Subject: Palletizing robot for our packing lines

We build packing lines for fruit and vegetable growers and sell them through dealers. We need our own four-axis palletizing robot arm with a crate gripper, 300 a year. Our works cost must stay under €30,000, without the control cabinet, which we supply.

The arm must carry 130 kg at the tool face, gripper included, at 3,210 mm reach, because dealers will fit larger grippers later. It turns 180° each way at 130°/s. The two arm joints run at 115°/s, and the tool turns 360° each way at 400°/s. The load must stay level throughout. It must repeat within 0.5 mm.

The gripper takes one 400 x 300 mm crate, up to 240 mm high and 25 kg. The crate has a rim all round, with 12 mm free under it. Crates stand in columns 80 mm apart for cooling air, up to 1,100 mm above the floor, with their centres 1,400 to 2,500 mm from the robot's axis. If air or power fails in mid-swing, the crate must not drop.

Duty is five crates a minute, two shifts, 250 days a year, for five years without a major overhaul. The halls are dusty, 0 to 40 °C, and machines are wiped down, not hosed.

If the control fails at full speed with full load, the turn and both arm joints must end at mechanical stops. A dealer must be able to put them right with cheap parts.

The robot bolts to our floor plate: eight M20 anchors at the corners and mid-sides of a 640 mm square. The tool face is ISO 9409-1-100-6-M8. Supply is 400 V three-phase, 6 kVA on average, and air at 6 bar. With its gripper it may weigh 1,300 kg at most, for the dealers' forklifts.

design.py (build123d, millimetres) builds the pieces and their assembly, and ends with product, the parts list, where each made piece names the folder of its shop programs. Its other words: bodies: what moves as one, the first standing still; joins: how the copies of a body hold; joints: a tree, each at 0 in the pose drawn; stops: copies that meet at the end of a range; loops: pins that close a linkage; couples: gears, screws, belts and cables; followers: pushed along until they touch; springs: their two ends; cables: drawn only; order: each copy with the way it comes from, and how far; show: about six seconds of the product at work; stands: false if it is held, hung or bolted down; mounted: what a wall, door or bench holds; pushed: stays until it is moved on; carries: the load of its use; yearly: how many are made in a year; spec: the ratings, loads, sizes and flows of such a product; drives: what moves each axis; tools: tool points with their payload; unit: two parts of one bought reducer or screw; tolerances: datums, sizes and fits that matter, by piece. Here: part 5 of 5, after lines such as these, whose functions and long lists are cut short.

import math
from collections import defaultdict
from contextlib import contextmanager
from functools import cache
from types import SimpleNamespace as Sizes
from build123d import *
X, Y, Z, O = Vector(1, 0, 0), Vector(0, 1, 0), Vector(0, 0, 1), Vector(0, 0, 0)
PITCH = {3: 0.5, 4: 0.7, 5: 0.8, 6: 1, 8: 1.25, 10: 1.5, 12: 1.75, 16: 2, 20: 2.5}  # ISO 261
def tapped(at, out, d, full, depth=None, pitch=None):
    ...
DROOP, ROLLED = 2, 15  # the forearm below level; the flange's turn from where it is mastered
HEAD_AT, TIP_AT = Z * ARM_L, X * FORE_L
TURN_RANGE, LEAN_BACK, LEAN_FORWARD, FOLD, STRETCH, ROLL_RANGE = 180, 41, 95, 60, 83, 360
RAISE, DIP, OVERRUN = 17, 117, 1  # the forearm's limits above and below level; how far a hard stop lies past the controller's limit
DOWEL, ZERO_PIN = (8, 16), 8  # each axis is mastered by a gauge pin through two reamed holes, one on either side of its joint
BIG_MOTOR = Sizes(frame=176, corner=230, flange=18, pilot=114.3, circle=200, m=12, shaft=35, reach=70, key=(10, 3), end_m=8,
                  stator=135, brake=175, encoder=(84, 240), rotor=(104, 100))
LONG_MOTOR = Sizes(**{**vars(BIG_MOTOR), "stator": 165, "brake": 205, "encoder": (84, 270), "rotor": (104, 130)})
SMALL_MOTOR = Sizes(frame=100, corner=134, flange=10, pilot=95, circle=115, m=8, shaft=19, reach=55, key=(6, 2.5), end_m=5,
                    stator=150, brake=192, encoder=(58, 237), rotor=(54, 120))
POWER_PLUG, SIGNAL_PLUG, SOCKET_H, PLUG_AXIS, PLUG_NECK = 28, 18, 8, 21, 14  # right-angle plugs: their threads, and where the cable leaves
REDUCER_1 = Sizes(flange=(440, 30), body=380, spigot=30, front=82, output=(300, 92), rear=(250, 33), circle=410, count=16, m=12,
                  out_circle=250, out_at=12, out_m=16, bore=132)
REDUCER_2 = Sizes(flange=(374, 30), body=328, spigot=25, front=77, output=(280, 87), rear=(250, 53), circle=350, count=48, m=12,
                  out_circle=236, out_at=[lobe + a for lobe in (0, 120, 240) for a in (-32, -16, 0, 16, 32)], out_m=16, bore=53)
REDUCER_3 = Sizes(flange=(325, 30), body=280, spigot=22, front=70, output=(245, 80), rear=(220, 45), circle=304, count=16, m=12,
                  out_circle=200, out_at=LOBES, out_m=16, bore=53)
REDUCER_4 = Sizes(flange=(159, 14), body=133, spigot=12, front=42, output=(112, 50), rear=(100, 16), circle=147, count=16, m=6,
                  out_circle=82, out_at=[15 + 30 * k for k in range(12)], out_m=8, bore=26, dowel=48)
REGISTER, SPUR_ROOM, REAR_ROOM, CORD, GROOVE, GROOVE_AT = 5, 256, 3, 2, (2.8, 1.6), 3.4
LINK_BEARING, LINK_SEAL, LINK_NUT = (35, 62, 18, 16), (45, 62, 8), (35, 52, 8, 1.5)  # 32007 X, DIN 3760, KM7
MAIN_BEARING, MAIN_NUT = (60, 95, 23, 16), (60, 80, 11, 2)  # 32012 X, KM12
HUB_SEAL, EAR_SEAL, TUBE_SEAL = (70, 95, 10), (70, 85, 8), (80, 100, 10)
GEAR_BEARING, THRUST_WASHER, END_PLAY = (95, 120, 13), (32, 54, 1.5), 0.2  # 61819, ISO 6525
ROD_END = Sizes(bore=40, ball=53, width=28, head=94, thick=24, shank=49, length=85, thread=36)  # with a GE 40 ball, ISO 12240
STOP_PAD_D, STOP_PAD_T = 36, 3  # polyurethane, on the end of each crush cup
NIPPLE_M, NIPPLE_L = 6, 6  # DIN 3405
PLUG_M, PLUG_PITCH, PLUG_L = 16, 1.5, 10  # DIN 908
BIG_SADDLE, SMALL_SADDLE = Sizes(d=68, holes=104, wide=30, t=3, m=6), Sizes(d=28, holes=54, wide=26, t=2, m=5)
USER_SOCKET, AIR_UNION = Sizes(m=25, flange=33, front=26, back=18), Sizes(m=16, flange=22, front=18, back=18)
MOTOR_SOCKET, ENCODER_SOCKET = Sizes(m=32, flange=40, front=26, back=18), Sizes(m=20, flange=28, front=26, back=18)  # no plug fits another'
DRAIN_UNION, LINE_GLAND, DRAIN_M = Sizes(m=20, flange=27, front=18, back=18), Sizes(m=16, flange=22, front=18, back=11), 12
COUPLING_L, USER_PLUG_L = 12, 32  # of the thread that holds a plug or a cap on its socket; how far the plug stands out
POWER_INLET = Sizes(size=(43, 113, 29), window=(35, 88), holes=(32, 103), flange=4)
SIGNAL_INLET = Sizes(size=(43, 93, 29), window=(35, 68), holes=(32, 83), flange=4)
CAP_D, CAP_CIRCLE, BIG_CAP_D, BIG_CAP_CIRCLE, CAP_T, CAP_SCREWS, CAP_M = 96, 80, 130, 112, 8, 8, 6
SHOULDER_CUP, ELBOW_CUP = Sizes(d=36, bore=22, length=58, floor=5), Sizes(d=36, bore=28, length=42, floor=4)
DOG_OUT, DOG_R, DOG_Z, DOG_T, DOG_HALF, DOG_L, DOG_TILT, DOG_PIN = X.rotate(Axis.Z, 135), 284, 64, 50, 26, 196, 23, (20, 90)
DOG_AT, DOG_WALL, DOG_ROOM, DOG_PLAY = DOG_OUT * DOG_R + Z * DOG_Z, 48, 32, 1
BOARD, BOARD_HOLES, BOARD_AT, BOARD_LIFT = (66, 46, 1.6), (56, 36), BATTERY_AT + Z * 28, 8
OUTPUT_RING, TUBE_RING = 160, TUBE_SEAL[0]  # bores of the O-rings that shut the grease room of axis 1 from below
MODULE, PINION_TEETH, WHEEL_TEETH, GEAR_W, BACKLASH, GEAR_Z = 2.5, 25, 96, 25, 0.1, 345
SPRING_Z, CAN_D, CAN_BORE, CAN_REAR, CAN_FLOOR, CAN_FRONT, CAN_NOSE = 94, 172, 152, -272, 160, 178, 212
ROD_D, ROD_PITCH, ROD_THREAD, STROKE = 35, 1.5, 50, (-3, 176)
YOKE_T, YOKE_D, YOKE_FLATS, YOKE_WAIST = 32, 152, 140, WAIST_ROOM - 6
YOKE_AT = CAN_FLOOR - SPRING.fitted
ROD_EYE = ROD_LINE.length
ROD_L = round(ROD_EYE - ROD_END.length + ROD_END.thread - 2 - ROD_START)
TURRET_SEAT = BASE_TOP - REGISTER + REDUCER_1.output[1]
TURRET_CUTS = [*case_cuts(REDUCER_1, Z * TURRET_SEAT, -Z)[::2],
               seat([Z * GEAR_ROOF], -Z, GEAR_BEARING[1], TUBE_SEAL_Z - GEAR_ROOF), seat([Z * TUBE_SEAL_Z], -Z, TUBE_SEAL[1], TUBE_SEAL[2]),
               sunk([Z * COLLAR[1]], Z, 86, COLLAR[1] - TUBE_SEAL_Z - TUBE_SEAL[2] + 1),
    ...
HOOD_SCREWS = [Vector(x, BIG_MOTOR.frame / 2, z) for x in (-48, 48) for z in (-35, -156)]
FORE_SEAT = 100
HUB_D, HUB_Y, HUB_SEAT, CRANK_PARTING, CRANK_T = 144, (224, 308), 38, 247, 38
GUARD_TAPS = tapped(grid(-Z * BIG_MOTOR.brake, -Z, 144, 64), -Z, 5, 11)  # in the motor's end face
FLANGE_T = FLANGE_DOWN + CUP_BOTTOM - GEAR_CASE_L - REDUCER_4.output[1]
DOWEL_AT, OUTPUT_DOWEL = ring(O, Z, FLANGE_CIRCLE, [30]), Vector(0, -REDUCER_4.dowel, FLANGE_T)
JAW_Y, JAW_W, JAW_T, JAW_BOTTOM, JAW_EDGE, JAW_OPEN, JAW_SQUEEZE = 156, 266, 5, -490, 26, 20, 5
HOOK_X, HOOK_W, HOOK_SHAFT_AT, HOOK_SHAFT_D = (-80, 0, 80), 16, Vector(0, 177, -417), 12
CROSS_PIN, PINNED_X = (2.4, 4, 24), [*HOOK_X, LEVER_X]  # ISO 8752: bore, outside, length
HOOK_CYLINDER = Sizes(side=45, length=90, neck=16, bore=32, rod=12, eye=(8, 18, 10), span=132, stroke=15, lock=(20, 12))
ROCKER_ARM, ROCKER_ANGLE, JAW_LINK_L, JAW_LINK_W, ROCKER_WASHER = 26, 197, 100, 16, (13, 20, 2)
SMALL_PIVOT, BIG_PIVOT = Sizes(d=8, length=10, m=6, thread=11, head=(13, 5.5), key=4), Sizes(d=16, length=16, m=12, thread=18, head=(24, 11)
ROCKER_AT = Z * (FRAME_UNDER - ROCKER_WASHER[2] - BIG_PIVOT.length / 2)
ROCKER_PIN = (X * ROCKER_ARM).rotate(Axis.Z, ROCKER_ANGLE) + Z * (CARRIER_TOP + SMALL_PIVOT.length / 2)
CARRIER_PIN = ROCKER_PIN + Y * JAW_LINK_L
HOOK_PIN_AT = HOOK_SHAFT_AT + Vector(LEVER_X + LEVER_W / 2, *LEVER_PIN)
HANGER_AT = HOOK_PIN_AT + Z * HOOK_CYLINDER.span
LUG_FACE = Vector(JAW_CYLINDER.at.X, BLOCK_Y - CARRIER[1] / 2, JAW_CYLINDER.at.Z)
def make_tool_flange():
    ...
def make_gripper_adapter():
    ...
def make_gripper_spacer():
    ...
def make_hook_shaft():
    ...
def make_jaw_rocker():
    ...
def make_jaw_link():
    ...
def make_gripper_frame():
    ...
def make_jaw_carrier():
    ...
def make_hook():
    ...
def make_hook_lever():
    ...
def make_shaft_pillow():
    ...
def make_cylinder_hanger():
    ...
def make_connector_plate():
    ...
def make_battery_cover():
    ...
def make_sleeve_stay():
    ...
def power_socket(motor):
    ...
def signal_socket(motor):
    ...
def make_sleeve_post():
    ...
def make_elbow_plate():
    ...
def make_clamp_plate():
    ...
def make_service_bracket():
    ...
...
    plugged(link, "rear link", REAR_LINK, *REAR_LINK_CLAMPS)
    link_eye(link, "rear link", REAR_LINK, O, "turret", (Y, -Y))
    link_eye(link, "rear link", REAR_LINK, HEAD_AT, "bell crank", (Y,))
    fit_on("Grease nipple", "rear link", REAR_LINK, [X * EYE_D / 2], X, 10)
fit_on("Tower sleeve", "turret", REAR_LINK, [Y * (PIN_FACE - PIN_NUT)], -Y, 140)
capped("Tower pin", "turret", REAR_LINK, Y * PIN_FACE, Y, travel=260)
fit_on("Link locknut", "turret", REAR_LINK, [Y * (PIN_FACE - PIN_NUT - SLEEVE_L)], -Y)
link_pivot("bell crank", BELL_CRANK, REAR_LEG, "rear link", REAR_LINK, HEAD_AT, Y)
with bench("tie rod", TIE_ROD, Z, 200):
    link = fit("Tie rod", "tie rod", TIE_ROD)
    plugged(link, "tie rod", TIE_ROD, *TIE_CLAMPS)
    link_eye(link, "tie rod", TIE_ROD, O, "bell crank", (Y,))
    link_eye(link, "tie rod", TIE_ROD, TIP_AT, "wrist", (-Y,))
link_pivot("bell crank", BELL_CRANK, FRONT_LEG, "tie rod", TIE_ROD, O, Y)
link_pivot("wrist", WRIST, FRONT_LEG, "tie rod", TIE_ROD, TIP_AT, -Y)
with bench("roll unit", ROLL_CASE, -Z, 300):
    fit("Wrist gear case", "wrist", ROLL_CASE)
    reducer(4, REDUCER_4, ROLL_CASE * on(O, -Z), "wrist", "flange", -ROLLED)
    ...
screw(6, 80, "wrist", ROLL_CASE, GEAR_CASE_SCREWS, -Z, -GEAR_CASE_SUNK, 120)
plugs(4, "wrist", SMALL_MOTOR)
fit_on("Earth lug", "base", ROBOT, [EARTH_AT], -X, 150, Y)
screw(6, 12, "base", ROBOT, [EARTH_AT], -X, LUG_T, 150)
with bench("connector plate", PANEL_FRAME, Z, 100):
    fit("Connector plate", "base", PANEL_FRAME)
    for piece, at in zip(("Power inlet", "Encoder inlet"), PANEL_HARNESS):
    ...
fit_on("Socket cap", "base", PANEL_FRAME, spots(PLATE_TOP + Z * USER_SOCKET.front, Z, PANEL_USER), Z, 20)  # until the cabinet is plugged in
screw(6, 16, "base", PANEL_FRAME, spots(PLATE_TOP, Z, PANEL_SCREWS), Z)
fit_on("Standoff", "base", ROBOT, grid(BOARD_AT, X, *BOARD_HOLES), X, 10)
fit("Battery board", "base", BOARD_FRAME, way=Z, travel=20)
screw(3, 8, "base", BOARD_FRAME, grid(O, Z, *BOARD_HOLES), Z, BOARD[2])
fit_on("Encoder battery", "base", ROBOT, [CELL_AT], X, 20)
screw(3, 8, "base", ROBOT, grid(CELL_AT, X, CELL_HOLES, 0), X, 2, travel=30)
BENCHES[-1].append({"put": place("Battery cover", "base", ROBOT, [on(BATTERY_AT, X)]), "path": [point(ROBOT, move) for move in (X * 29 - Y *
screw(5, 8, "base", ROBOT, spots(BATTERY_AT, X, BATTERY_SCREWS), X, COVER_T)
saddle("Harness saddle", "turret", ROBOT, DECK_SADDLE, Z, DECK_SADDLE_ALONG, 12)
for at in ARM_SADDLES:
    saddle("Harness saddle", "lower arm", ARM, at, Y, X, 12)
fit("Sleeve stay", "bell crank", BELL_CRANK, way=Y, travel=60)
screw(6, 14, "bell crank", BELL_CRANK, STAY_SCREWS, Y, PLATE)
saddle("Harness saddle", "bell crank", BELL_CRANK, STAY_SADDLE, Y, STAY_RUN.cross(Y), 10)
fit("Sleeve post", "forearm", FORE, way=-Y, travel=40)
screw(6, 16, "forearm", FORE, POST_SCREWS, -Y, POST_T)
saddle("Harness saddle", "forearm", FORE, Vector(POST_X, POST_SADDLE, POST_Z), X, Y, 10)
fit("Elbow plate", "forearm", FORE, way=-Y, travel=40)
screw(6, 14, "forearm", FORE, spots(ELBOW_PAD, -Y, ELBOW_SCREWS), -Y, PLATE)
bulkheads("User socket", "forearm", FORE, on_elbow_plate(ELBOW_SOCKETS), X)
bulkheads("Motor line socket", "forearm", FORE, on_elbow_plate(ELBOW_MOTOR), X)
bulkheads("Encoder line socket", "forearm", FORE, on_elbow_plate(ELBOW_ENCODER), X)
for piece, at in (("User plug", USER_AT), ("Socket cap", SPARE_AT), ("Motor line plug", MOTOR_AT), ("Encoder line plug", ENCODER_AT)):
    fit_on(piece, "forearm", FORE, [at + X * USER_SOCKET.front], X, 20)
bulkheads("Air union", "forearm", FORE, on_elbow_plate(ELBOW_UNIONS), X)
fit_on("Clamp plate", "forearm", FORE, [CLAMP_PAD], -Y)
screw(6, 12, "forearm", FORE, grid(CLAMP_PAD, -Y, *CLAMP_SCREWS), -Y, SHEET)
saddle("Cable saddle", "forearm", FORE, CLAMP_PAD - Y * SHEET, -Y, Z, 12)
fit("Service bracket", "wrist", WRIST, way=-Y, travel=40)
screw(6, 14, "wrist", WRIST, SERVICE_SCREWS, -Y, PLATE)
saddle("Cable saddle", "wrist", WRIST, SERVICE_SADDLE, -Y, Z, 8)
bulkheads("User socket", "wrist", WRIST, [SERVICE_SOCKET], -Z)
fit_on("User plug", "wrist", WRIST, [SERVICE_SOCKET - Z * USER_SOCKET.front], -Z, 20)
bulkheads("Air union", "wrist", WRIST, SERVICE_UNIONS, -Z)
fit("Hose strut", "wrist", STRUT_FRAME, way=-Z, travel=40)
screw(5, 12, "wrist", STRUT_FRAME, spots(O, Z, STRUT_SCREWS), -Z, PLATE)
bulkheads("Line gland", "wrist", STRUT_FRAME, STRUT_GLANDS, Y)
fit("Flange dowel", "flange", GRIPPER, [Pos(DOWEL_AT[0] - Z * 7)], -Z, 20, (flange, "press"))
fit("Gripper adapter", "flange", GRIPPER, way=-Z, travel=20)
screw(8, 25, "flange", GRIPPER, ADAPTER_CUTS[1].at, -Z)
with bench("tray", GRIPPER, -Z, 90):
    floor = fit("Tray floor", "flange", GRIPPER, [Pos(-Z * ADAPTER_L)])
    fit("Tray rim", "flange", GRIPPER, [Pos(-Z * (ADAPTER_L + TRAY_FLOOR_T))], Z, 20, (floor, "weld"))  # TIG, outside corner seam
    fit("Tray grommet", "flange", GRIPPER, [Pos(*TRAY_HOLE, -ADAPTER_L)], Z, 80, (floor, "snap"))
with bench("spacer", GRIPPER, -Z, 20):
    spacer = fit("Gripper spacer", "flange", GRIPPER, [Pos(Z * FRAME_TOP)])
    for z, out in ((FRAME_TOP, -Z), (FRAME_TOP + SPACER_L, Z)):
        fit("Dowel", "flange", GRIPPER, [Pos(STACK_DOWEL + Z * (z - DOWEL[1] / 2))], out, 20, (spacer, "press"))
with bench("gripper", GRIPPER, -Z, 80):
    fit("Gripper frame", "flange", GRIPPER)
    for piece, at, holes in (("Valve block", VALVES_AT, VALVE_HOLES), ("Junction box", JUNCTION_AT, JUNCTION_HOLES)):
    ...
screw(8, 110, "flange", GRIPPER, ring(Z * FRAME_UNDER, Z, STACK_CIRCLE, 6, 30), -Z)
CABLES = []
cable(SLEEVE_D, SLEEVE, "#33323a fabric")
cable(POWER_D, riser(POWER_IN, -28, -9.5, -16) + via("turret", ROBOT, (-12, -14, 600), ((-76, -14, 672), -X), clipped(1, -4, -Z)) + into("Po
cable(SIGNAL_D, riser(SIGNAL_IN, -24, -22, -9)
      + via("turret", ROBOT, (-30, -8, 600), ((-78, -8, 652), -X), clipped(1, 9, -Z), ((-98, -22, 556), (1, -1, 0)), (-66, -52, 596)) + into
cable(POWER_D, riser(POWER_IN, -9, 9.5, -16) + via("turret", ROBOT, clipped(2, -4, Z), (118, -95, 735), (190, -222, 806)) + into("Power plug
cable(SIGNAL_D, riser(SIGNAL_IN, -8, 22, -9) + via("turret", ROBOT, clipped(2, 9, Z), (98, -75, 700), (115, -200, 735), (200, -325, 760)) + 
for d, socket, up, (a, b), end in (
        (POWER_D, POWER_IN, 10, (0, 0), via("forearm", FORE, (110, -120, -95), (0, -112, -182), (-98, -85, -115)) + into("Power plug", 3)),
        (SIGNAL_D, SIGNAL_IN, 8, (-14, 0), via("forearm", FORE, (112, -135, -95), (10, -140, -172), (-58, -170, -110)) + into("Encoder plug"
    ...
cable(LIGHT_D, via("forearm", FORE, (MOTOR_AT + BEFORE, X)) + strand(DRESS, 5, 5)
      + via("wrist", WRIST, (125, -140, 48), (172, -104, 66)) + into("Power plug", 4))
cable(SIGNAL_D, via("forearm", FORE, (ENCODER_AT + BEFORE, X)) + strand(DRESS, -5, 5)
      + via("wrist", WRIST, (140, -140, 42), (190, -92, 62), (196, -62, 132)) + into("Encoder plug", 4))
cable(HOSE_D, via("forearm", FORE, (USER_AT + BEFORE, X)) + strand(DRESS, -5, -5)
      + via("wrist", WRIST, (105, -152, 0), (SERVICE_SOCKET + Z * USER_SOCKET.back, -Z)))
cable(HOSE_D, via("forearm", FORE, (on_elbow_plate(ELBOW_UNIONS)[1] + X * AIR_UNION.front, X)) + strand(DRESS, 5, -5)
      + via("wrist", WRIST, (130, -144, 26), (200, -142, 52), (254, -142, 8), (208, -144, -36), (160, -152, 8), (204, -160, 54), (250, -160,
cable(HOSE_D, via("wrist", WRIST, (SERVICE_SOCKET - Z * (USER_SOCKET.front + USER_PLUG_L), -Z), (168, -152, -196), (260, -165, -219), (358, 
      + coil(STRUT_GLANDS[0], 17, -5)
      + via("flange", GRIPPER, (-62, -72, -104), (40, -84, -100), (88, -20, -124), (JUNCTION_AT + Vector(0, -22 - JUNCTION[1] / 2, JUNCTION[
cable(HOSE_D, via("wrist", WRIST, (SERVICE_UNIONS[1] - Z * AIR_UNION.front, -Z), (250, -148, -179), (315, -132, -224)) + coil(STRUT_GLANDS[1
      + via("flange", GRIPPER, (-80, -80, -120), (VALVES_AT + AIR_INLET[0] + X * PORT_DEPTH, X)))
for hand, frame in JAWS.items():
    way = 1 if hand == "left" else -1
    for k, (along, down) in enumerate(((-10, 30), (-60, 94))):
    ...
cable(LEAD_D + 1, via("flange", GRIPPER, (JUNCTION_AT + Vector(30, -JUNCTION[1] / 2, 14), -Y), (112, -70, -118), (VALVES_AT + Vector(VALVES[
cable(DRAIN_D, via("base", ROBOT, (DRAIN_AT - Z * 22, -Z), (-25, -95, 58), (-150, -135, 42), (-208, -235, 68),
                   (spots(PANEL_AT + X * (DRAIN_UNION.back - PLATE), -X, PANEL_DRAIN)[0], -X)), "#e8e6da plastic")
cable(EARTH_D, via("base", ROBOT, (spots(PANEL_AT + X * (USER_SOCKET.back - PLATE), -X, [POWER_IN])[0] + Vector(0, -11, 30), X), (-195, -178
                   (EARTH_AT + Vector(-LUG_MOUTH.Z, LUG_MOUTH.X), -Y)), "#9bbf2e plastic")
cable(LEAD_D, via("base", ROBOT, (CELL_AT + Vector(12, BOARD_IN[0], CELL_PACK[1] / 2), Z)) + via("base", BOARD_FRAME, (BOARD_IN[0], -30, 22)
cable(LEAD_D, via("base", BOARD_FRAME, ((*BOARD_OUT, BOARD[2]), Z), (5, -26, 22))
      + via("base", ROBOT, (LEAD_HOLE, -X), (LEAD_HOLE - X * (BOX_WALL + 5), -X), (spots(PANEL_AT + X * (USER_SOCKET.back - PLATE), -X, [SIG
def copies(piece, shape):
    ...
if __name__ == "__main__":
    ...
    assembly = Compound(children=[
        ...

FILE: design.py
        *copies("Reducer 4 O-ring", make_o_ring(REDUCER_4.body)),  # Reducer 4 O-ring
        *copies("Tool flange", make_tool_flange()),  # Tool flange
        *copies("Wrist motor stator", make_motor_stator(SMALL_MOTOR)),  # Wrist motor stator
        *copies("Wrist motor rotor", make_motor_rotor(SMALL_MOTOR)),  # Wrist motor rotor
        *copies("Wrist motor brake", make_motor_brake(SMALL_MOTOR)),  # Wrist motor brake
        *copies("Wrist motor encoder", make_motor_encoder(SMALL_MOTOR)),  # Wrist motor encoder
        *copies("Wrist motor O-ring", make_o_ring(SMALL_MOTOR.pilot)),  # Wrist motor O-ring
        *copies("Reducer 4 input gear", make_input_gear(SMALL_MOTOR, REDUCER_4, 4)),  # Reducer 4 input gear
        *copies("Earth lug", make_earth_lug()),  # Earth lug
        *copies("Connector plate", make_connector_plate()),  # Connector plate
        *copies("Power inlet", make_inlet(POWER_INLET)),  # Power inlet
        *copies("Encoder inlet", make_inlet(SIGNAL_INLET)),  # Encoder inlet
        *copies("User socket", make_bulkhead(USER_SOCKET)),  # User socket
        *copies("User socket nut", make_nut(USER_SOCKET.m, 30, 5)),  # User socket nut
        *copies("Air union", make_bulkhead(AIR_UNION)),  # Air union
        *copies("Air union nut", make_nut(AIR_UNION.m, 19, 5)),  # Air union nut
        *copies("Socket cap", make_socket_cap()),  # Socket cap
        *copies("Standoff", make_standoff()),  # Standoff
        *copies("Battery board", make_battery_board()),  # Battery board
        *copies("Encoder battery", make_cell_pack()),  # Encoder battery
        *copies("Battery cover", make_battery_cover()),  # Battery cover
        *copies("Harness saddle", make_saddle(BIG_SADDLE)),  # Harness saddle
        *copies("Sleeve post", make_sleeve_post()),  # Sleeve post
        *copies("Sleeve stay", make_sleeve_stay()),  # Sleeve stay
        *copies("Elbow plate", make_elbow_plate()),  # Elbow plate
        *copies("User plug", make_user_plug(USER_SOCKET)),  # User plug

        *copies("Motor line socket", make_bulkhead(MOTOR_SOCKET)),  # Motor line socket
        *copies("Motor line socket nut", make_nut(MOTOR_SOCKET.m, 36, 5)),  # Motor line socket nut
        *copies("Motor line plug", make_user_plug(MOTOR_SOCKET)),  # Motor line plug
        *copies("Encoder line socket", make_bulkhead(ENCODER_SOCKET)),  # Encoder line socket
        *copies("Encoder line socket nut", make_nut(ENCODER_SOCKET.m, 24, 5)),  # Encoder line socket nut
        *copies("Encoder line plug", make_user_plug(ENCODER_SOCKET)),  # Encoder line plug
        *copies("Clamp plate", make_clamp_plate()),  # Clamp plate
        *copies("Cable saddle", make_saddle(SMALL_SADDLE)),  # Cable saddle
        *copies("Service bracket", make_service_bracket()),  # Service bracket
        *copies("Hose strut", make_hose_strut()),  # Hose strut
        *copies("Line gland", make_bulkhead(LINE_GLAND)),  # Line gland
        *copies("Line gland nut", make_nut(LINE_GLAND.m, 19, 5)),  # Line gland nut
        *copies("Flange dowel", make_dowel(*DOWEL)),  # Flange dowel
        *copies("Dowel", make_dowel(*DOWEL)),  # Dowel
        *copies("Gripper adapter", make_gripper_adapter()),  # Gripper adapter
        *copies("Tray floor", make_tray_floor()),  # Tray floor
        *copies("Tray rim", make_tray_rim()),  # Tray rim
        *copies("Tray grommet", make_tray_grommet()),  # Tray grommet
        *copies("Gripper spacer", make_gripper_spacer()),  # Gripper spacer
        *copies("Gripper frame", make_gripper_frame()),  # Gripper frame
        *copies("Valve block", make_valve_block()),  # Valve block
        *copies("Junction box", make_junction_box()),  # Junction box
        *copies("Entry plug", make_entry_plug()),  # Entry plug
        *copies("Guide rail", make_guide_rail()),  # Guide rail
        *copies("Jaw cylinder", make_jaw_cylinder()),  # Jaw cylinder
        *copies("Jaw cylinder piston", make_jaw_piston()),  # Jaw cylinder piston
        *copies("Guide block", make_guide_block()),  # Guide block
        *copies("Jaw carrier", make_jaw_carrier()),  # Jaw carrier
        *copies("Left jaw", make_left_jaw()),  # Left jaw
        *copies("Hook shaft", make_hook_shaft()),  # Hook shaft
        *copies("Hook", make_hook()),  # Hook
        *copies("Hook lever", make_hook_lever()),  # Hook lever
        *copies("Shaft pillow", make_shaft_pillow()),  # Shaft pillow
        *copies("Pillow bush", make_pillow_bush()),  # Pillow bush
        *copies("Spring pin", make_spring_pin(*CROSS_PIN)),  # Spring pin
        *copies("Cylinder hanger", make_cylinder_hanger()),  # Cylinder hanger
        *copies("Jaw pad", make_jaw_pad()),  # Jaw pad
        *copies("Crate stop", make_crate_stop()),  # Crate stop
        *copies("Hook cylinder", make_hook_cylinder()),  # Hook cylinder
        *copies("Hook cylinder piston", make_hook_piston()),  # Hook cylinder piston
        *copies("Shoulder screw with thread lock", make_shoulder_screw(SMALL_PIVOT)),  # Shoulder screw with thread lock
        *copies("Jaw rocker", make_jaw_rocker()),  # Jaw rocker
        *copies("Jaw link", make_jaw_link()),  # Jaw link
        *copies("Rocker washer", make_plain_ring(*ROCKER_WASHER)),  # Rocker washer
        *copies("Rocker screw with thread lock", make_shoulder_screw(BIG_PIVOT)),  # Rocker screw with thread lock
        *copies("Right jaw", make_right_jaw()),  # Right jaw
        *copies("Gripper skirt", make_gripper_skirt()),  # Gripper skirt
        *copies("Skirt screw with thread lock", make_button_screw()),  # Skirt screw with thread lock
        *copies("Screw M3x8 with thread lock", make_screw(3, 8)),  # Screw M3x8 with thread lock
        *copies("Screw M4x10 with thread lock", make_screw(4, 10)),  # Screw M4x10 with thread lock
        *copies("Screw M4x12 with thread lock", make_screw(4, 12)),  # Screw M4x12 with thread lock
        *copies("Screw M4x16 with thread lock", make_screw(4, 16)),  # Screw M4x16 with thread lock
        *copies("Screw M5x8 with thread lock", make_screw(5, 8)),  # Screw M5x8 with thread lock
        *copies("Screw M5x12 with thread lock", make_screw(5, 12)),  # Screw M5x12 with thread lock
        *copies("Screw M5x80 with thread lock", make_screw(5, 80)),  # Screw M5x80 with thread lock
        *copies("Screw M6x10 with thread lock", make_screw(6, 10)),  # Screw M6x10 with thread lock
        *copies("Screw M6x12 with thread lock", make_screw(6, 12)),  # Screw M6x12 with thread lock
        *copies("Screw M6x14 with thread lock", make_screw(6, 14)),  # Screw M6x14 with thread lock
        *copies("Screw M6x16 with thread lock", make_screw(6, 16)),  # Screw M6x16 with thread lock
        *copies("Screw M6x20", make_screw(6, 20)),  # Screw M6x20
        *copies("Screw M6x25", make_screw(6, 25)),  # Screw M6x25
        *copies("Screw M6x80", make_screw(6, 80)),  # Screw M6x80
        *copies("Screw M8x20 with thread lock", make_screw(8, 20)),  # Screw M8x20 with thread lock
        *copies("Screw M8x20", make_screw(8, 20)),  # Screw M8x20
        *copies("Screw M8x25 with thread lock", make_screw(8, 25)),  # Screw M8x25 with thread lock
        *copies("Screw M8x25", make_screw(8, 25)),  # Screw M8x25
        *copies("Screw M8x30 with thread lock", make_screw(8, 30)),  # Screw M8x30 with thread lock
        *copies("Screw M8x80 with thread lock", make_screw(8, 80)),  # Screw M8x80 with thread lock
        *copies("Screw M8x100", make_screw(8, 100)),  # Screw M8x100
        *copies("Screw M8x110", make_screw(8, 110)),  # Screw M8x110
        *copies("Screw M8x120 with thread lock", make_screw(8, 120)),  # Screw M8x120 with thread lock
        *copies("Screw M12x40 with thread lock", make_screw(12, 40)),  # Screw M12x40 with thread lock
        *copies("Screw M12x55", make_screw(12, 55)),  # Screw M12x55
        *copies("Screw M16x45", make_screw(16, 45)),  # Screw M16x45
        *copies("Screw M16x55", make_screw(16, 55)),  # Screw M16x55
        *copies("Screw M16x70", make_screw(16, 70)),  # Screw M16x70
        *copies("Screw M16x80 with thread lock", make_screw(16, 80)),  # Screw M16x80 with thread lock
    ])

# ---------------------------------------------------------------- product

ORANGE, GREY, DARK, BLACK = "#f47b20 paint", "#6d7680 paint", "#2b2e33 paint", "#15161a paint"
IRON, CAST_ALU, ALU, STEEL, ALLOY, MILD, STAINLESS, GEAR_STEEL = ("ductile iron", "aluminium A356", "aluminium 6061-T6", "steel C45", "alloy steel 42CrMo4",
                                                                  "mild steel S235", "stainless steel 304", "case-hardening steel 16MnCr5")
MADE = {
    (IRON, ORANGE): ["Base", "Turret", "Lower arm", "Rear link", "Bell crank", "Balancer housing"],
    (CAST_ALU, ORANGE): ["Forearm", "Tie rod", "Wrist housing", "Wrist gear case"],
    (ALLOY, "blackened steel"): ["Link pin", "Tower pin", "Trunnion pin", "Crank pin", "Elbow axle", "Wrist shaft", "Balancer yoke", "Stop pin",
                                 "Striker pin", "Stop dog"],
    (MILD, "#8a5a2b paint"): ["Turn crush cup", "Shoulder crush cup", "Elbow crush cup"],
    (STEEL, "blackened steel"): ["Tower sleeve", "Wrist spacer", "Cable tube", "Tool flange", "Stop block"],
    (STEEL, "zinc steel"): ["Hook", "Hook lever"],
    (STEEL, "chrome"): ["Balancer rod"],
    ("brass C360", "brass"): ["Jaw rocker", "Jaw link"],
    (STEEL, GREY): ["Link cap", "Pivot cap"],
    (GEAR_STEEL, "steel"): ["Centre gear", "Pinion"],
    ("spring steel", "blackened steel"): SPRINGS,
    (MILD, DARK): ["Balancer end plate", "Connector plate", "Battery cover", "Mastering bracket", "Plug hood", "Sleeve post", "Elbow plate",
                   "Service bracket", "Hose strut", "Sleeve stay"],
    (MILD, ORANGE): ["Hatch cover"],
    (MILD, GREY): ["Clamp plate"],
    (MILD, "zinc steel"): ["Encoder guard"],
    (ALU, BLACK): ["Gripper adapter", "Gripper spacer"],
    (ALU, "aluminium"): ["Gripper frame", "Jaw carrier", "Shaft pillow", "Cylinder hanger"],
    (STAINLESS, "stainless steel"): ["Tray floor", "Tray rim", "Gripper skirt", "Left jaw", "Right jaw", "Crate stop", "Hook shaft"],
    ("rubber NBR", "black rubber"): ["Jaw pad"],
    ("FR4", "green"): ["Battery board"],
}
RATIO = {1: 35.61, 2: 154.8, 3: 141, 4: 41}
JAW_CYLINDER_NAME = "pneumatic cylinder, bore 32, stroke 25, with a sprung rod lock of 400 N against extension, and reed switches"
HOOK_CYLINDER_NAME = "pneumatic cylinder, bore 32, stroke 15, with a sprung end lock of 550 N, eyes and reed switches"


def thread(male, d, pitch, start, end):
    return {"male": male, "d": d, "pitch": pitch, "from": list(start), "to": list(end)}


def threads_of(cut):
    return [thread(False, cut.d, cut.pitch, at, at - cut.out * cut.full) for at in cut.at]


def bought(name, finish="steel", grams=None, threads=(), material=None):
    return {key: value for key, value in dict(bought=name, finish=finish, grams=grams, threads=list(threads), material=material).items() if value}


def motor_pieces(size, motor, name, grams):
    hood = threads_of(tapped(HOOD_SCREWS, Y, 4, 12)) if motor is LONG_MOTOR else []
    sockets = [[thread(True, d, 1.5, at + Y * SOCKET_H, at)] for d, at in ((POWER_PLUG, power_socket(motor)), (SIGNAL_PLUG, signal_socket(motor)))]
    threads = [sockets[0] + hood, threads_of(tapped([Z * motor.reach], Z, motor.end_m, 20)), threads_of(GUARD_TAPS) if motor is BIG_MOTOR else [], sockets[1]]
    return {f"{size} motor {half}": bought(name, "steel" if half == "rotor" else BLACK, *rest) for half, *rest in zip(("stator", "rotor", "brake", "encoder"), grams, threads)}


def o_ring(spigot):
    return bought(f"O-ring {spigot - 2 * GROOVE[1]:.0f} x {CORD} NBR", "black rubber", material="rubber NBR")


def reducer_pieces(axis, unit, size, finish, grams):
    name = f"cycloidal reducer {size}, {RATIO[axis]}:1, with its angular-contact main bearings"
    return {f"Reducer {axis} case": bought(name, finish, grams[0]), f"Reducer {axis} output": bought(name, "blackened steel", grams[1], threads_of(output_taps(unit))),
            f"Reducer {axis} input {'sleeve' if axis == 1 else 'gear'}": bought(name, "steel", grams[2], threads_of(SLEEVE_TAPS) if axis == 1 else ()),
            f"Reducer {axis} O-ring": o_ring(unit.body)}


def bulkhead_pieces(piece, s, name, finish, grams):
    return {piece: bought(name, finish, grams, [thread(True, s.m, 1.5, O, -Z * s.back)]),
            piece + " nut": bought(f"panel nut M{s.m} x 1.5", finish, threads=[thread(False, s.m, 1.5, O, Z * 5)])}


PIECES = {
    **{name: {"folder": name.lower().replace(" ", "_"), "material": material, "finish": finish} for (material, finish), names in MADE.items() for name in names},
    **motor_pieces("Main", BIG_MOTOR, "AC servo motor 400 V 7 kW, 33.4 N m at 2000 rpm, 3000 rpm at most, 24 V brake 60 N m, 17-bit absolute encoder, thermistor", (16000, 7500, 4500, 500)),
    **motor_pieces("Shoulder", LONG_MOTOR, "AC servo motor 400 V 9 kW, 43 N m at 2000 rpm, 3000 rpm at most, 24 V brake 60 N m, 17-bit absolute encoder, thermistor", (20000, 9600, 4500, 500)),
    **motor_pieces("Wrist", SMALL_MOTOR, "AC servo motor 400 V 2 kW 3000 rpm 6.4 N m, 24 V brake 8 N m, 17-bit absolute encoder, thermistor", (3900, 1700, 1000, 250)),
    **reducer_pieces(1, REDUCER_1, "RV-320C hollow", "blackened steel", (36000, 39000, 5000)),
    **reducer_pieces(2, REDUCER_2, "RV-550E", "blackened steel", (26000, 44000, 1100)),
    **reducer_pieces(3, REDUCER_3, "RV-320E", "blackened steel", (16000, 28300, 850)),
    **reducer_pieces(4, REDUCER_4, "RV-42N", ORANGE, (2400, 3900, 350)),
    **{f"{kind} {half} ring": bought(name) for half in ("inner", "outer") for kind, name in (
        ("Link bearing", "tapered roller bearing 32007 X, 35 x 62 x 18"), ("Main bearing", "tapered roller bearing 32012 X, 60 x 95 x 23"),
        ("Needle bearing", "needle roller bearing NA4908 2RS, 40 x 62 x 23"), ("Gear bearing", "deep groove ball bearing 61819, 95 x 120 x 13"))},
    **{piece: bought("lip seal DIN 3760 A {} x {} x {} NBR".format(*size), "black rubber", material="rubber NBR")
       for piece, size in (("Link seal", LINK_SEAL), ("Hub seal", HUB_SEAL), ("Ear seal", EAR_SEAL), ("Tube seal", TUBE_SEAL))},
    **{piece: bought(f"self-locking shaft locknut {name}, M{m} x {pitch}", threads=[thread(False, m, pitch, O, Z * width)])
       for piece, name, (m, _, width, pitch) in (("Link locknut", "KM7", LINK_NUT), ("Main locknut", "KM12", MAIN_NUT))},
    **{piece: bought(name, "black plastic", grams, [thread(False, d, 1.5, O, Z * SOCKET_H)]) for piece, name, d, grams in (
        ("Power plug", "keyed right-angle power and brake plug, 6 poles, 600 V 46 A", POWER_PLUG, 120),
        ("Encoder plug", "keyed right-angle encoder plug, 10 poles", SIGNAL_PLUG, 40))},
    **bulkhead_pieces("User socket", USER_SOCKET, "keyed round bulkhead connector M25, 600 V 20 A", DARK, 70),
    **bulkhead_pieces("Motor line socket", MOTOR_SOCKET, "keyed round bulkhead power connector M32, 6 poles with leading earth, 630 V 30 A", DARK, 110),
    **bulkhead_pieces("Encoder line socket", ENCODER_SOCKET, "keyed round screened bulkhead signal connector M20, 10 poles", DARK, 45),
    **{piece: bought(name, finish, grams, [thread(False, coupling_d(s), 1.5, -Z * COUPLING_L, O)]) for piece, s, name, finish, grams in (
        ("User plug", USER_SOCKET, "keyed round plug with coupling ring M30 and cable gland, 600 V 20 A", DARK, 60),
        ("Motor line plug", MOTOR_SOCKET, "keyed round power plug with coupling ring M37 and cable gland, 630 V 30 A", DARK, 95),
        ("Encoder line plug", ENCODER_SOCKET, "keyed round screened signal plug with coupling ring M25 and cable gland, 10 poles", DARK, 40),
        ("Socket cap", USER_SOCKET, "screw-on dust cap M30", "#d8383c plastic", 6))},
    **bulkhead_pieces("Drain union", DRAIN_UNION, "bulkhead union for 12 mm hose, with a female port M16 x 1.5", "brass", 60),
    **bulkhead_pieces("Line gland", LINE_GLAND, "cable gland M16 x 1.5 for 5 to 10 mm", "black plastic", 8),
    **bulkhead_pieces("Air union", AIR_UNION, "push-in bulkhead union for 8 mm hose", "brass", 35),
    **{piece: bought(name, "blackened steel") for piece, name in SCREWS.items()},
    "Skirt screw with thread lock": bought("ISO7380 M5x10", "stainless steel"),
    "Spring pin": bought("slotted spring pin ISO 8752 {1} x {2}".format(*CROSS_PIN), "blackened steel"),
    "Shoulder screw with thread lock": bought("shoulder screw ISO 7379 8 x 10, M6", "blackened steel", threads=[thread(True, 6, 1, O, -Z * 11)]),
    "Rocker screw with thread lock": bought("shoulder screw ISO 7379 16 x 16, M12", "blackened steel", threads=[thread(True, 12, PITCH[12], O, -Z * BIG_PIVOT.thread)]),
    "Rocker washer": bought("hardened washer ISO 7092 13 x 20 x 2"),
    "Flange dowel": bought("ISO2338 8x16"),
    "Dowel": bought("ISO2338 8x16"),
    "Dog pin": bought("hardened dowel pin ISO 8734 {} m6 x {}".format(*DOG_PIN)),
    "End washer": bought("shaft end washer 9 x 44 x 4"),
    "Rod nut": bought("self-locking shaft locknut KM7, M35 x 1.5", threads=[thread(False, ROD_D, ROD_PITCH, O, Z * LINK_NUT[2])]),
    "Rod bush": bought("wrapped PTFE-lined bronze bush ISO 3547 35 x 39 x 40", "bronze", material="phosphor bronze"),
    "Thrust washer": bought("PTFE-lined steel thrust washer ISO 6525 {} x {} x {}".format(*THRUST_WASHER)),
    "Rod wiper": bought("rod wiper 35 x 45 x 7 NBR in a steel case", "black rubber", material="rubber NBR"),
    "Guide strip": bought("piston guide strip 9.7 x 4, fabric and phenolic resin with PTFE", "#6b4a2b plastic", material="phenolic laminate"),
    "Hole plug": bought("ribbed plug for an 8 mm hole", "black plastic", material="LDPE"),
    "Pillow bush": bought("wrapped PTFE-lined plain bush ISO 3547 12 x 14 x 15"),
    "Earth lug": bought("serrated ring terminal M6 for 6 mm2", "zinc steel", 3),
    "Main motor O-ring": o_ring(BIG_MOTOR.pilot),
    "Wrist motor O-ring": o_ring(SMALL_MOTOR.pilot),
    "Output O-ring": o_ring(OUTPUT_RING + 2 * GROOVE[1]),
    "Tube O-ring": o_ring(TUBE_RING + 2 * GROOVE[1]),
    "Rod end": bought("rod end with spherical plain bearing GE 40 UK 2RS, PTFE-lined and sealed, M35 x 1.5", grams=1800, threads=[thread(False, ROD_D, ROD_PITCH, -X * ROD_END.length, X * (ROD_END.thread - ROD_END.length))]),
    "Rod end ball": bought("rod end with spherical plain bearing GE 40 UK 2RS, PTFE-lined and sealed, M35 x 1.5", grams=200),
    "Stop buffer": bought("polyurethane stop buffer 70 x 40 x 30 on a steel plate", "#8a5a2b plastic", 220),
    "Stop pad": bought(f"round polyurethane buffer pad {STOP_PAD_D} x {STOP_PAD_T}, 95 Shore A", "#8a5a2b plastic", material="TPU"),
    **{f"{axis} stop pad": bought(f"push-in polyurethane buffer {STOP_PAD_D} x {STOP_PAD_T} with a ribbed stem for a {cup.bore} bore, 95 Shore A", "#8a5a2b plastic", material="TPU")
       for axis, cup in (("Shoulder", SHOULDER_CUP), ("Elbow", ELBOW_CUP))},
    "Stop sleeve": bought("polyurethane buffer tube 40 x 56 x 70, 95 Shore A", "#8a5a2b plastic", material="TPU"),
    "Grease nipple": bought("flush grease nipple DIN 3405 A M6", "zinc steel", threads=[thread(True, NIPPLE_M, PITCH[NIPPLE_M], O, -Z * NIPPLE_L)]),
    "Drain fitting": bought("push-in fitting M12 x 1.5 for 12 mm hose, with thread sealant", "brass", 25, [thread(True, DRAIN_M, PLUG_PITCH, O, -Z * 9)]),
    "Tube bushing": bought("push-in conduit end bushing with a rounded mouth, for a 68 bore", "black plastic", material="PA6"),
    "Entry plug": bought("blanking plug M20 x 1.5", "black plastic", 3, [thread(True, ENTRY_M, 1.5, O, -Z * 6)]),
    "Grease plug": bought("screw plug DIN 908 M16 x 1.5, with thread sealant", "zinc steel", threads=[thread(True, PLUG_M, PLUG_PITCH, O, -Z * PLUG_L)]),
    "Harness saddle": bought("two-hole saddle clamp 68", "blackened steel"),
    "Cable saddle": bought("two-hole saddle clamp 28", "zinc steel"),
    "Power inlet": bought("heavy-duty rectangular connector, size 16B bulkhead housing with coded male inserts and leading earth, 690 V 40 A", "grey paint", 260),
    "Encoder inlet": bought("heavy-duty rectangular connector, size 10B screened bulkhead housing with a female insert of 42 poles, 250 V 10 A", "grey paint", 200),
    "Tray grommet": bought("cable grommet for a 36 hole in 2 mm sheet", "black rubber", material="rubber EPDM"),
    "Standoff": bought("hexagon standoff M3 x 8, male and female", "brass",
                       threads=[thread(True, 3, 0.5, O, -Z * 6), thread(False, 3, 0.5, Z * BOARD_LIFT, Z * (BOARD_LIFT - 7))]),
    "Encoder battery": bought("encoder back-up pack, two primary ER14505 cells, 3.6 V, with lead and keyed plug", "black plastic", 50),
    "Guide rail": bought("profile rail guide HGR15 with HGH15CA blocks", grams=520),
    "Guide block": bought("profile rail guide HGR15 with HGH15CA blocks", grams=180, threads=threads_of(BLOCK_TAPS)),
    "Jaw cylinder": bought(JAW_CYLINDER_NAME, "aluminium", 260, threads_of(JAW_CYLINDER_TAPS)),
    "Jaw cylinder piston": bought(JAW_CYLINDER_NAME, "chrome", 130, threads_of(JAW_ROD_TAP)),
    "Hook cylinder": bought(HOOK_CYLINDER_NAME, "aluminium", 430),
    "Hook cylinder piston": bought(HOOK_CYLINDER_NAME, "chrome", 90),
    "Valve block": bought("manifold with two bistable 5/2 solenoid valves 24 V 1 W, regulator and inlet check valve", "aluminium", 420),
    "Junction box": bought("junction box 100 x 100 x 44 with terminals and gland", "#b9b6a3 paint", 350, [thread(False, ENTRY_M, 1.5, at, at - X * 9) for at in SPARE_ENTRIES]),
}
for piece, s in (("User socket", USER_SOCKET), ("Motor line socket", MOTOR_SOCKET), ("Encoder line socket", ENCODER_SOCKET)):
    PIECES[piece]["threads"].append(thread(True, coupling_d(s), 1.5, Z * s.front, Z * (s.front - COUPLING_L - 3)))
PIECES["Drain union"]["threads"].append(thread(False, PLUG_M, PLUG_PITCH, Z * DRAIN_UNION.front, Z * (DRAIN_UNION.front - PLUG_L - 3)))
PIECES["Balancer rod"]["threads"] = [thread(True, ROD_D, ROD_PITCH, Z * a, Z * b) for a, b in ((0, ROD_THREAD), (ROD_L, ROD_L - ROD_THREAD))]
PIECES["Balancer yoke"]["threads"] = [thread(False, ROD_D, ROD_PITCH, O, -Z * YOKE_T)]


def joint(name, base, moves, frame, at, axis, span=None, kind="hinge", **more):
    return {"name": name, "type": kind, "on": base, "moves": moves, "at": point(frame, at), "axis": heading(frame, axis), **({"range": span} if span else {}), **more}


def loop(a, b, frame, at, axis):
    return {"between": [a, b], "at": point(frame, at), "axis": heading(frame, axis)}


def drive(name, fixed, moving, rated, peak, speed, brake=True):
    return {"joint": name, "by": [fixed, moving], "rated": rated, "peak": peak, "speed": speed, "brake": brake}


def grip(opening, hooked):
    return {"left jaw": opening, **{f"{hand} hook stroke": hooked for hand in JAWS}}


FOLDED = {"axis 3": DROOP + RAISE - LEAN_BACK}
product = {
    "name": "Four-axis palletizing robot arm with crate gripper",
    "yearly": 300,
    "pieces": PIECES,
    "bodies": BODIES,
    "joins": JOINS,  # lip seals, ribbed plugs, spring pins and dowels are sold oversize for their press fits, and are drawn at their nominal size
    "joints": [
        joint("axis 1", "base", "turret", ROBOT, Z * TURRET_SEAT, Z, [-TURN_RANGE, TURN_RANGE]),
        joint("stop dog", "base", "stop dog", ROBOT, DOG_AT, DOG_OUT, [0, 2 * DOG_TILT], holds_by="load"),
        # The controller also keeps the forearm between 17 degrees above level and 117 below; the pin on the forearm stops it at 18.5 above.
        joint("axis 2", "turret", "lower arm", ARM, O, Y, [-LEAN_BACK, LEAN_FORWARD], after=FOLDED),
        joint("axis 3", "lower arm", "forearm", FORE, Y * FORE_SEAT, -Y, [DROOP - FOLD, DROOP + STRETCH], after={"axis 2": STRETCH - RAISE}),
        # Pivots without a range swing as far as their loops take them; only rotors and gears turn all round
        joint("wrist pivot", "forearm", "wrist", WRIST, O, Y),
        joint("axis 4", "wrist", "flange", ROLL_CASE, O, Z, [-ROLL_RANGE - ROLLED, ROLL_RANGE - ROLLED]),  # ended by the controller alone
        joint("rear link pivot", "turret", "rear link", REAR_LINK, O, Y, [-LEAN_BACK, LEAN_FORWARD], after=FOLDED),
        joint("bell crank pivot", "lower arm", "bell crank", BELL_CRANK, Y * sum(HUB_Y) / 2, Y, [-LEAN_FORWARD, LEAN_BACK], after=FOLDED),
        joint("tie rod pivot", "bell crank", "tie rod", TIE_ROD, O, Y),
        joint("trunnion", "turret", "balancer", BALANCER, O, Y),
        joint("balancer stroke", "balancer", "balancer rod", BALANCER, X * CAN_FRONT, X, list(STROKE), "slide"),
        joint("centre gear", "turret", "centre gear", ROBOT, Z * GEAR_Z, Z),
        *(joint(f"rotor {axis}", body, f"rotor {axis}", MOTORS[axis], O, way)
          for axis, body, way in ((1, "turret", -Z), (2, "turret", Z), (3, "forearm", Z), (4, "wrist", -Z))),
        joint("jaw rocker", "flange", "jaw rocker", GRIPPER, ROCKER_AT, Z),
        *(j for hand, frame in JAWS.items() for j in (
            joint(f"{hand} link pivot", "jaw rocker", f"{hand} link", frame, ROCKER_PIN, Z),
            joint(f"{hand} jaw", "flange", f"{hand} jaw", frame, LUG_FACE, Y, [-JAW_SQUEEZE, JAW_OPEN], "slide"),
            joint(f"{hand} hook shaft", f"{hand} jaw", f"{hand} hooks", frame, HOOK_SHAFT_AT, X),
            joint(f"{hand} cylinder pivot", f"{hand} jaw", f"{hand} barrel", frame, HANGER_AT, X),
            joint(f"{hand} hook stroke", f"{hand} barrel", f"{hand} piston", frame, HOOK_PIN_AT + beside, -Z, [0, HOOK_CYLINDER.stroke], "slide"))),
    ],
    "stops": [{"joint": "stop dog", "at": at, "between": ["Stop dog-1", f"Stop pad-{k}"]} for k, at in enumerate((0, 2 * DOG_TILT), 1)],
    "followers": [{"joint": "stop dog", "between": ["Stop dog-1", "Striker pin-1"], "pushed": True}],
    "loops": [loop("rear link", "bell crank", REAR_LINK, HEAD_AT, Y), loop("tie rod", "wrist", TIE_ROD, TIP_AT, Y),
              loop("balancer rod", "lower arm", BALANCER, X * ROD_EYE, Y),
              *(loop(f"{hand} link", f"{hand} jaw", frame, CARRIER_PIN, Z) for hand, frame in JAWS.items()),
              *(loop(f"{hand} piston", f"{hand} hooks", frame, HOOK_PIN_AT + beside, X) for hand, frame in JAWS.items())],
    "couples": [{"follows": "centre gear", "drive": "axis 1", "ratio": -RATIO[1], "between": ["Reducer 1 input sleeve-1", "Reducer 1 output-1"], "unit": True},
                {"follows": "rotor 1", "drive": "centre gear", "ratio": -WHEEL_TEETH / PINION_TEETH, "between": ["Pinion-1", "Centre gear-1"]},
                *({"follows": f"rotor {axis}", "drive": f"axis {axis}", "ratio": RATIO[axis],
                   "between": [f"Reducer {axis} input gear-1", f"Reducer {axis} output-1"], "unit": True} for axis in (2, 3, 4))],

    # With the full payload axis 3 holds 2700 N m. Axis 2 is asked for up to 7700 N m; its balancer gives up to 4250, and leaves it 3600 at most (4200 RMS in a cycle).
    # The balancer tilts reducer 2 with 1.6 to 4.5 kN m, and a start of axis 1 at its peak, less what its own rotor takes, adds up to 5.9; the reducer's main bearings are rated 10.8.
    "drives": [drive("axis 1", "Main motor stator-1", "Main motor rotor-1", 3100, 7800, 130),
               drive("axis 2", "Shoulder motor stator-1", "Shoulder motor rotor-1", 5300, 11000, 115),  # 43 N m and 88 N m at the motor, 81% through the reducer
               drive("axis 3", "Main motor stator-2", "Main motor rotor-2", 3100, 7800, 115),
               drive("axis 4", "Wrist motor stator-1", "Wrist motor rotor-1", 220, 660, 400),
               drive("left jaw", "Jaw cylinder-1", "Jaw cylinder piston-1", 300, 360, 150),  # the linked jaws are one axis; the same valve feeds the right jaw's cylinder
               *(drive(f"{hand} hook stroke", f"Hook cylinder-{k}", f"Hook cylinder piston-{k}", 400, 480, 150, False) for k, hand in enumerate(JAWS, 1))],
    "tools": [{"on": "Tool flange-1", "at": point(GRIPPER, O), "payload_kg": 110}],  # the arm's 130 kg less the gripper, rounded up
    "carries": [{"on": [f"Hook-{k + 1}" for k in range(len(PLACES["Hook"]))], "newtons": 370}],  # this gripper's full crate, lifted at 1.5 g
    "springs": [{"copy": f"{piece}-{k}", "from": ["balancer", point(BALANCER, Vector(CAN_FLOOR, 0, z))],
                 "to": ["balancer rod", point(BALANCER, Vector(YOKE_AT, 0, z))]} for piece in SPRINGS for k, z in enumerate((-SPRING_Z, SPRING_Z), 1)],
    # Supply rails. They come from the controller's cabinet (3 x 400 V, 6 kVA) and enter at the connector plate:
    #   servo     560 V DC link, one amplifier for each axis; through the power inlet (690 V 40 A), with protective earth
    #   brakes    24 V 4 A, switched by the safety relays; two cores of each motor's power cable
    #   encoders  5 V 1 A; through the encoder inlet; at rest 3.6 V 0.2 mA from the cell pack, by way of the battery board
    #   gripper   24 V 1 A, fused, with an earth core; through the M25 user sockets.  Air: 6 bar through the air union
    #   earth     from the power inlet to a screw of its own in the base, and to each motor
    # Loads, their drivers and their cables:
    #   motors 1 and 3    18 A, 40 A at the peak; amplifiers 1 and 3 (50 A); a 17 mm cable each (4 x 6 + 2 x 1 mm2: 19.5 A in a bundle of four, by IEC 60204-1)
    #   motor 2           19 A, 39 A at the peak (2.26 N m an ampere); amplifier 2 (50 A); the same cable
    #   motor 4           6 A, 18 A at the peak; amplifier 4 (25 A); 10 mm cable (4 x 1.5 + 2 x 0.5 mm2), parted at its own M32 socket on the elbow plate
    #   brakes 1 to 4     1.1, 1.1, 1.1 and 0.6 A; brake outputs 1 to 4; they shut when the current stops
    #   encoders 1 to 4, with the motors' thermistors     0.15 A each; serial inputs 1 to 4; a screened 6 mm cable each, that of encoder 4 parted at its own M20 socket
    #   two valves, eight reed switches     0.1 A; outputs 1 to 4 and inputs 1 to 8; 8 mm cable to the junction box, and a lead from there to the valves and to each cylinder
    #   stop buttons      on the cabinet and the pendant: they open the main contactors and the brakes' rail.  The arm has no fan
    "cables": CABLES,
    # The mastering bracket is dowelled once the robot has been calibrated. The jig for each pin's screws stands in that pin's bore.
    "tolerances": {"together": [["Turret", "Mastering bracket"]],
                   "Tool flange": {"datums": [[30, 0, FLANGE_T], [REDUCER_4.output[0] / 2, 0, FLANGE_T + 2]],
                                   "features": [{"at": list(OUTPUT_DOWEL - Z * 4), "d": DOWEL[0], "position": 0.03}]},
                   "Turret": {"datums": [[REDUCER_1.circle / 2 - 10, 0, TURRET_SEAT], [REDUCER_1.body / 2, 0, TURRET_SEAT + 10]],
                              "features": [{"at": list(at - cut.out * CAP_M), "d": CAP_M, "position": 0.3}
                                           for cut in TURRET_CUTS if cut.d == CAP_M and len(cut.at) == CAP_SCREWS for at in cut.at]}},
    "order": BENCHES[0],
    "show": [{"move": {"axis 1": 70, "axis 2": 20, "axis 3": -12, **grip(JAW_OPEN, 0)}, "seconds": 1.3},
             {"move": grip(0, HOOK_CYLINDER.stroke), "seconds": 0.4},
             {"move": {"axis 2": 0, "axis 3": 0}, "seconds": 0.8},
             {"move": {"axis 1": -30, "axis 4": 120}, "seconds": 1.2},
             {"move": {"axis 2": 32, "axis 3": -18}, "seconds": 0.9},
             {"move": grip(JAW_OPEN, 0), "seconds": 0.4},
             {"move": {"axis 1": 0, "axis 2": 0, "axis 3": 0, "axis 4": 0, **grip(0, 0)}, "seconds": 1.2}],
    "stands": False,
    "mounted": ["Base-1"],
    "spec": {"grams": 1176000, "volts": 400, "watts": 6000},
}
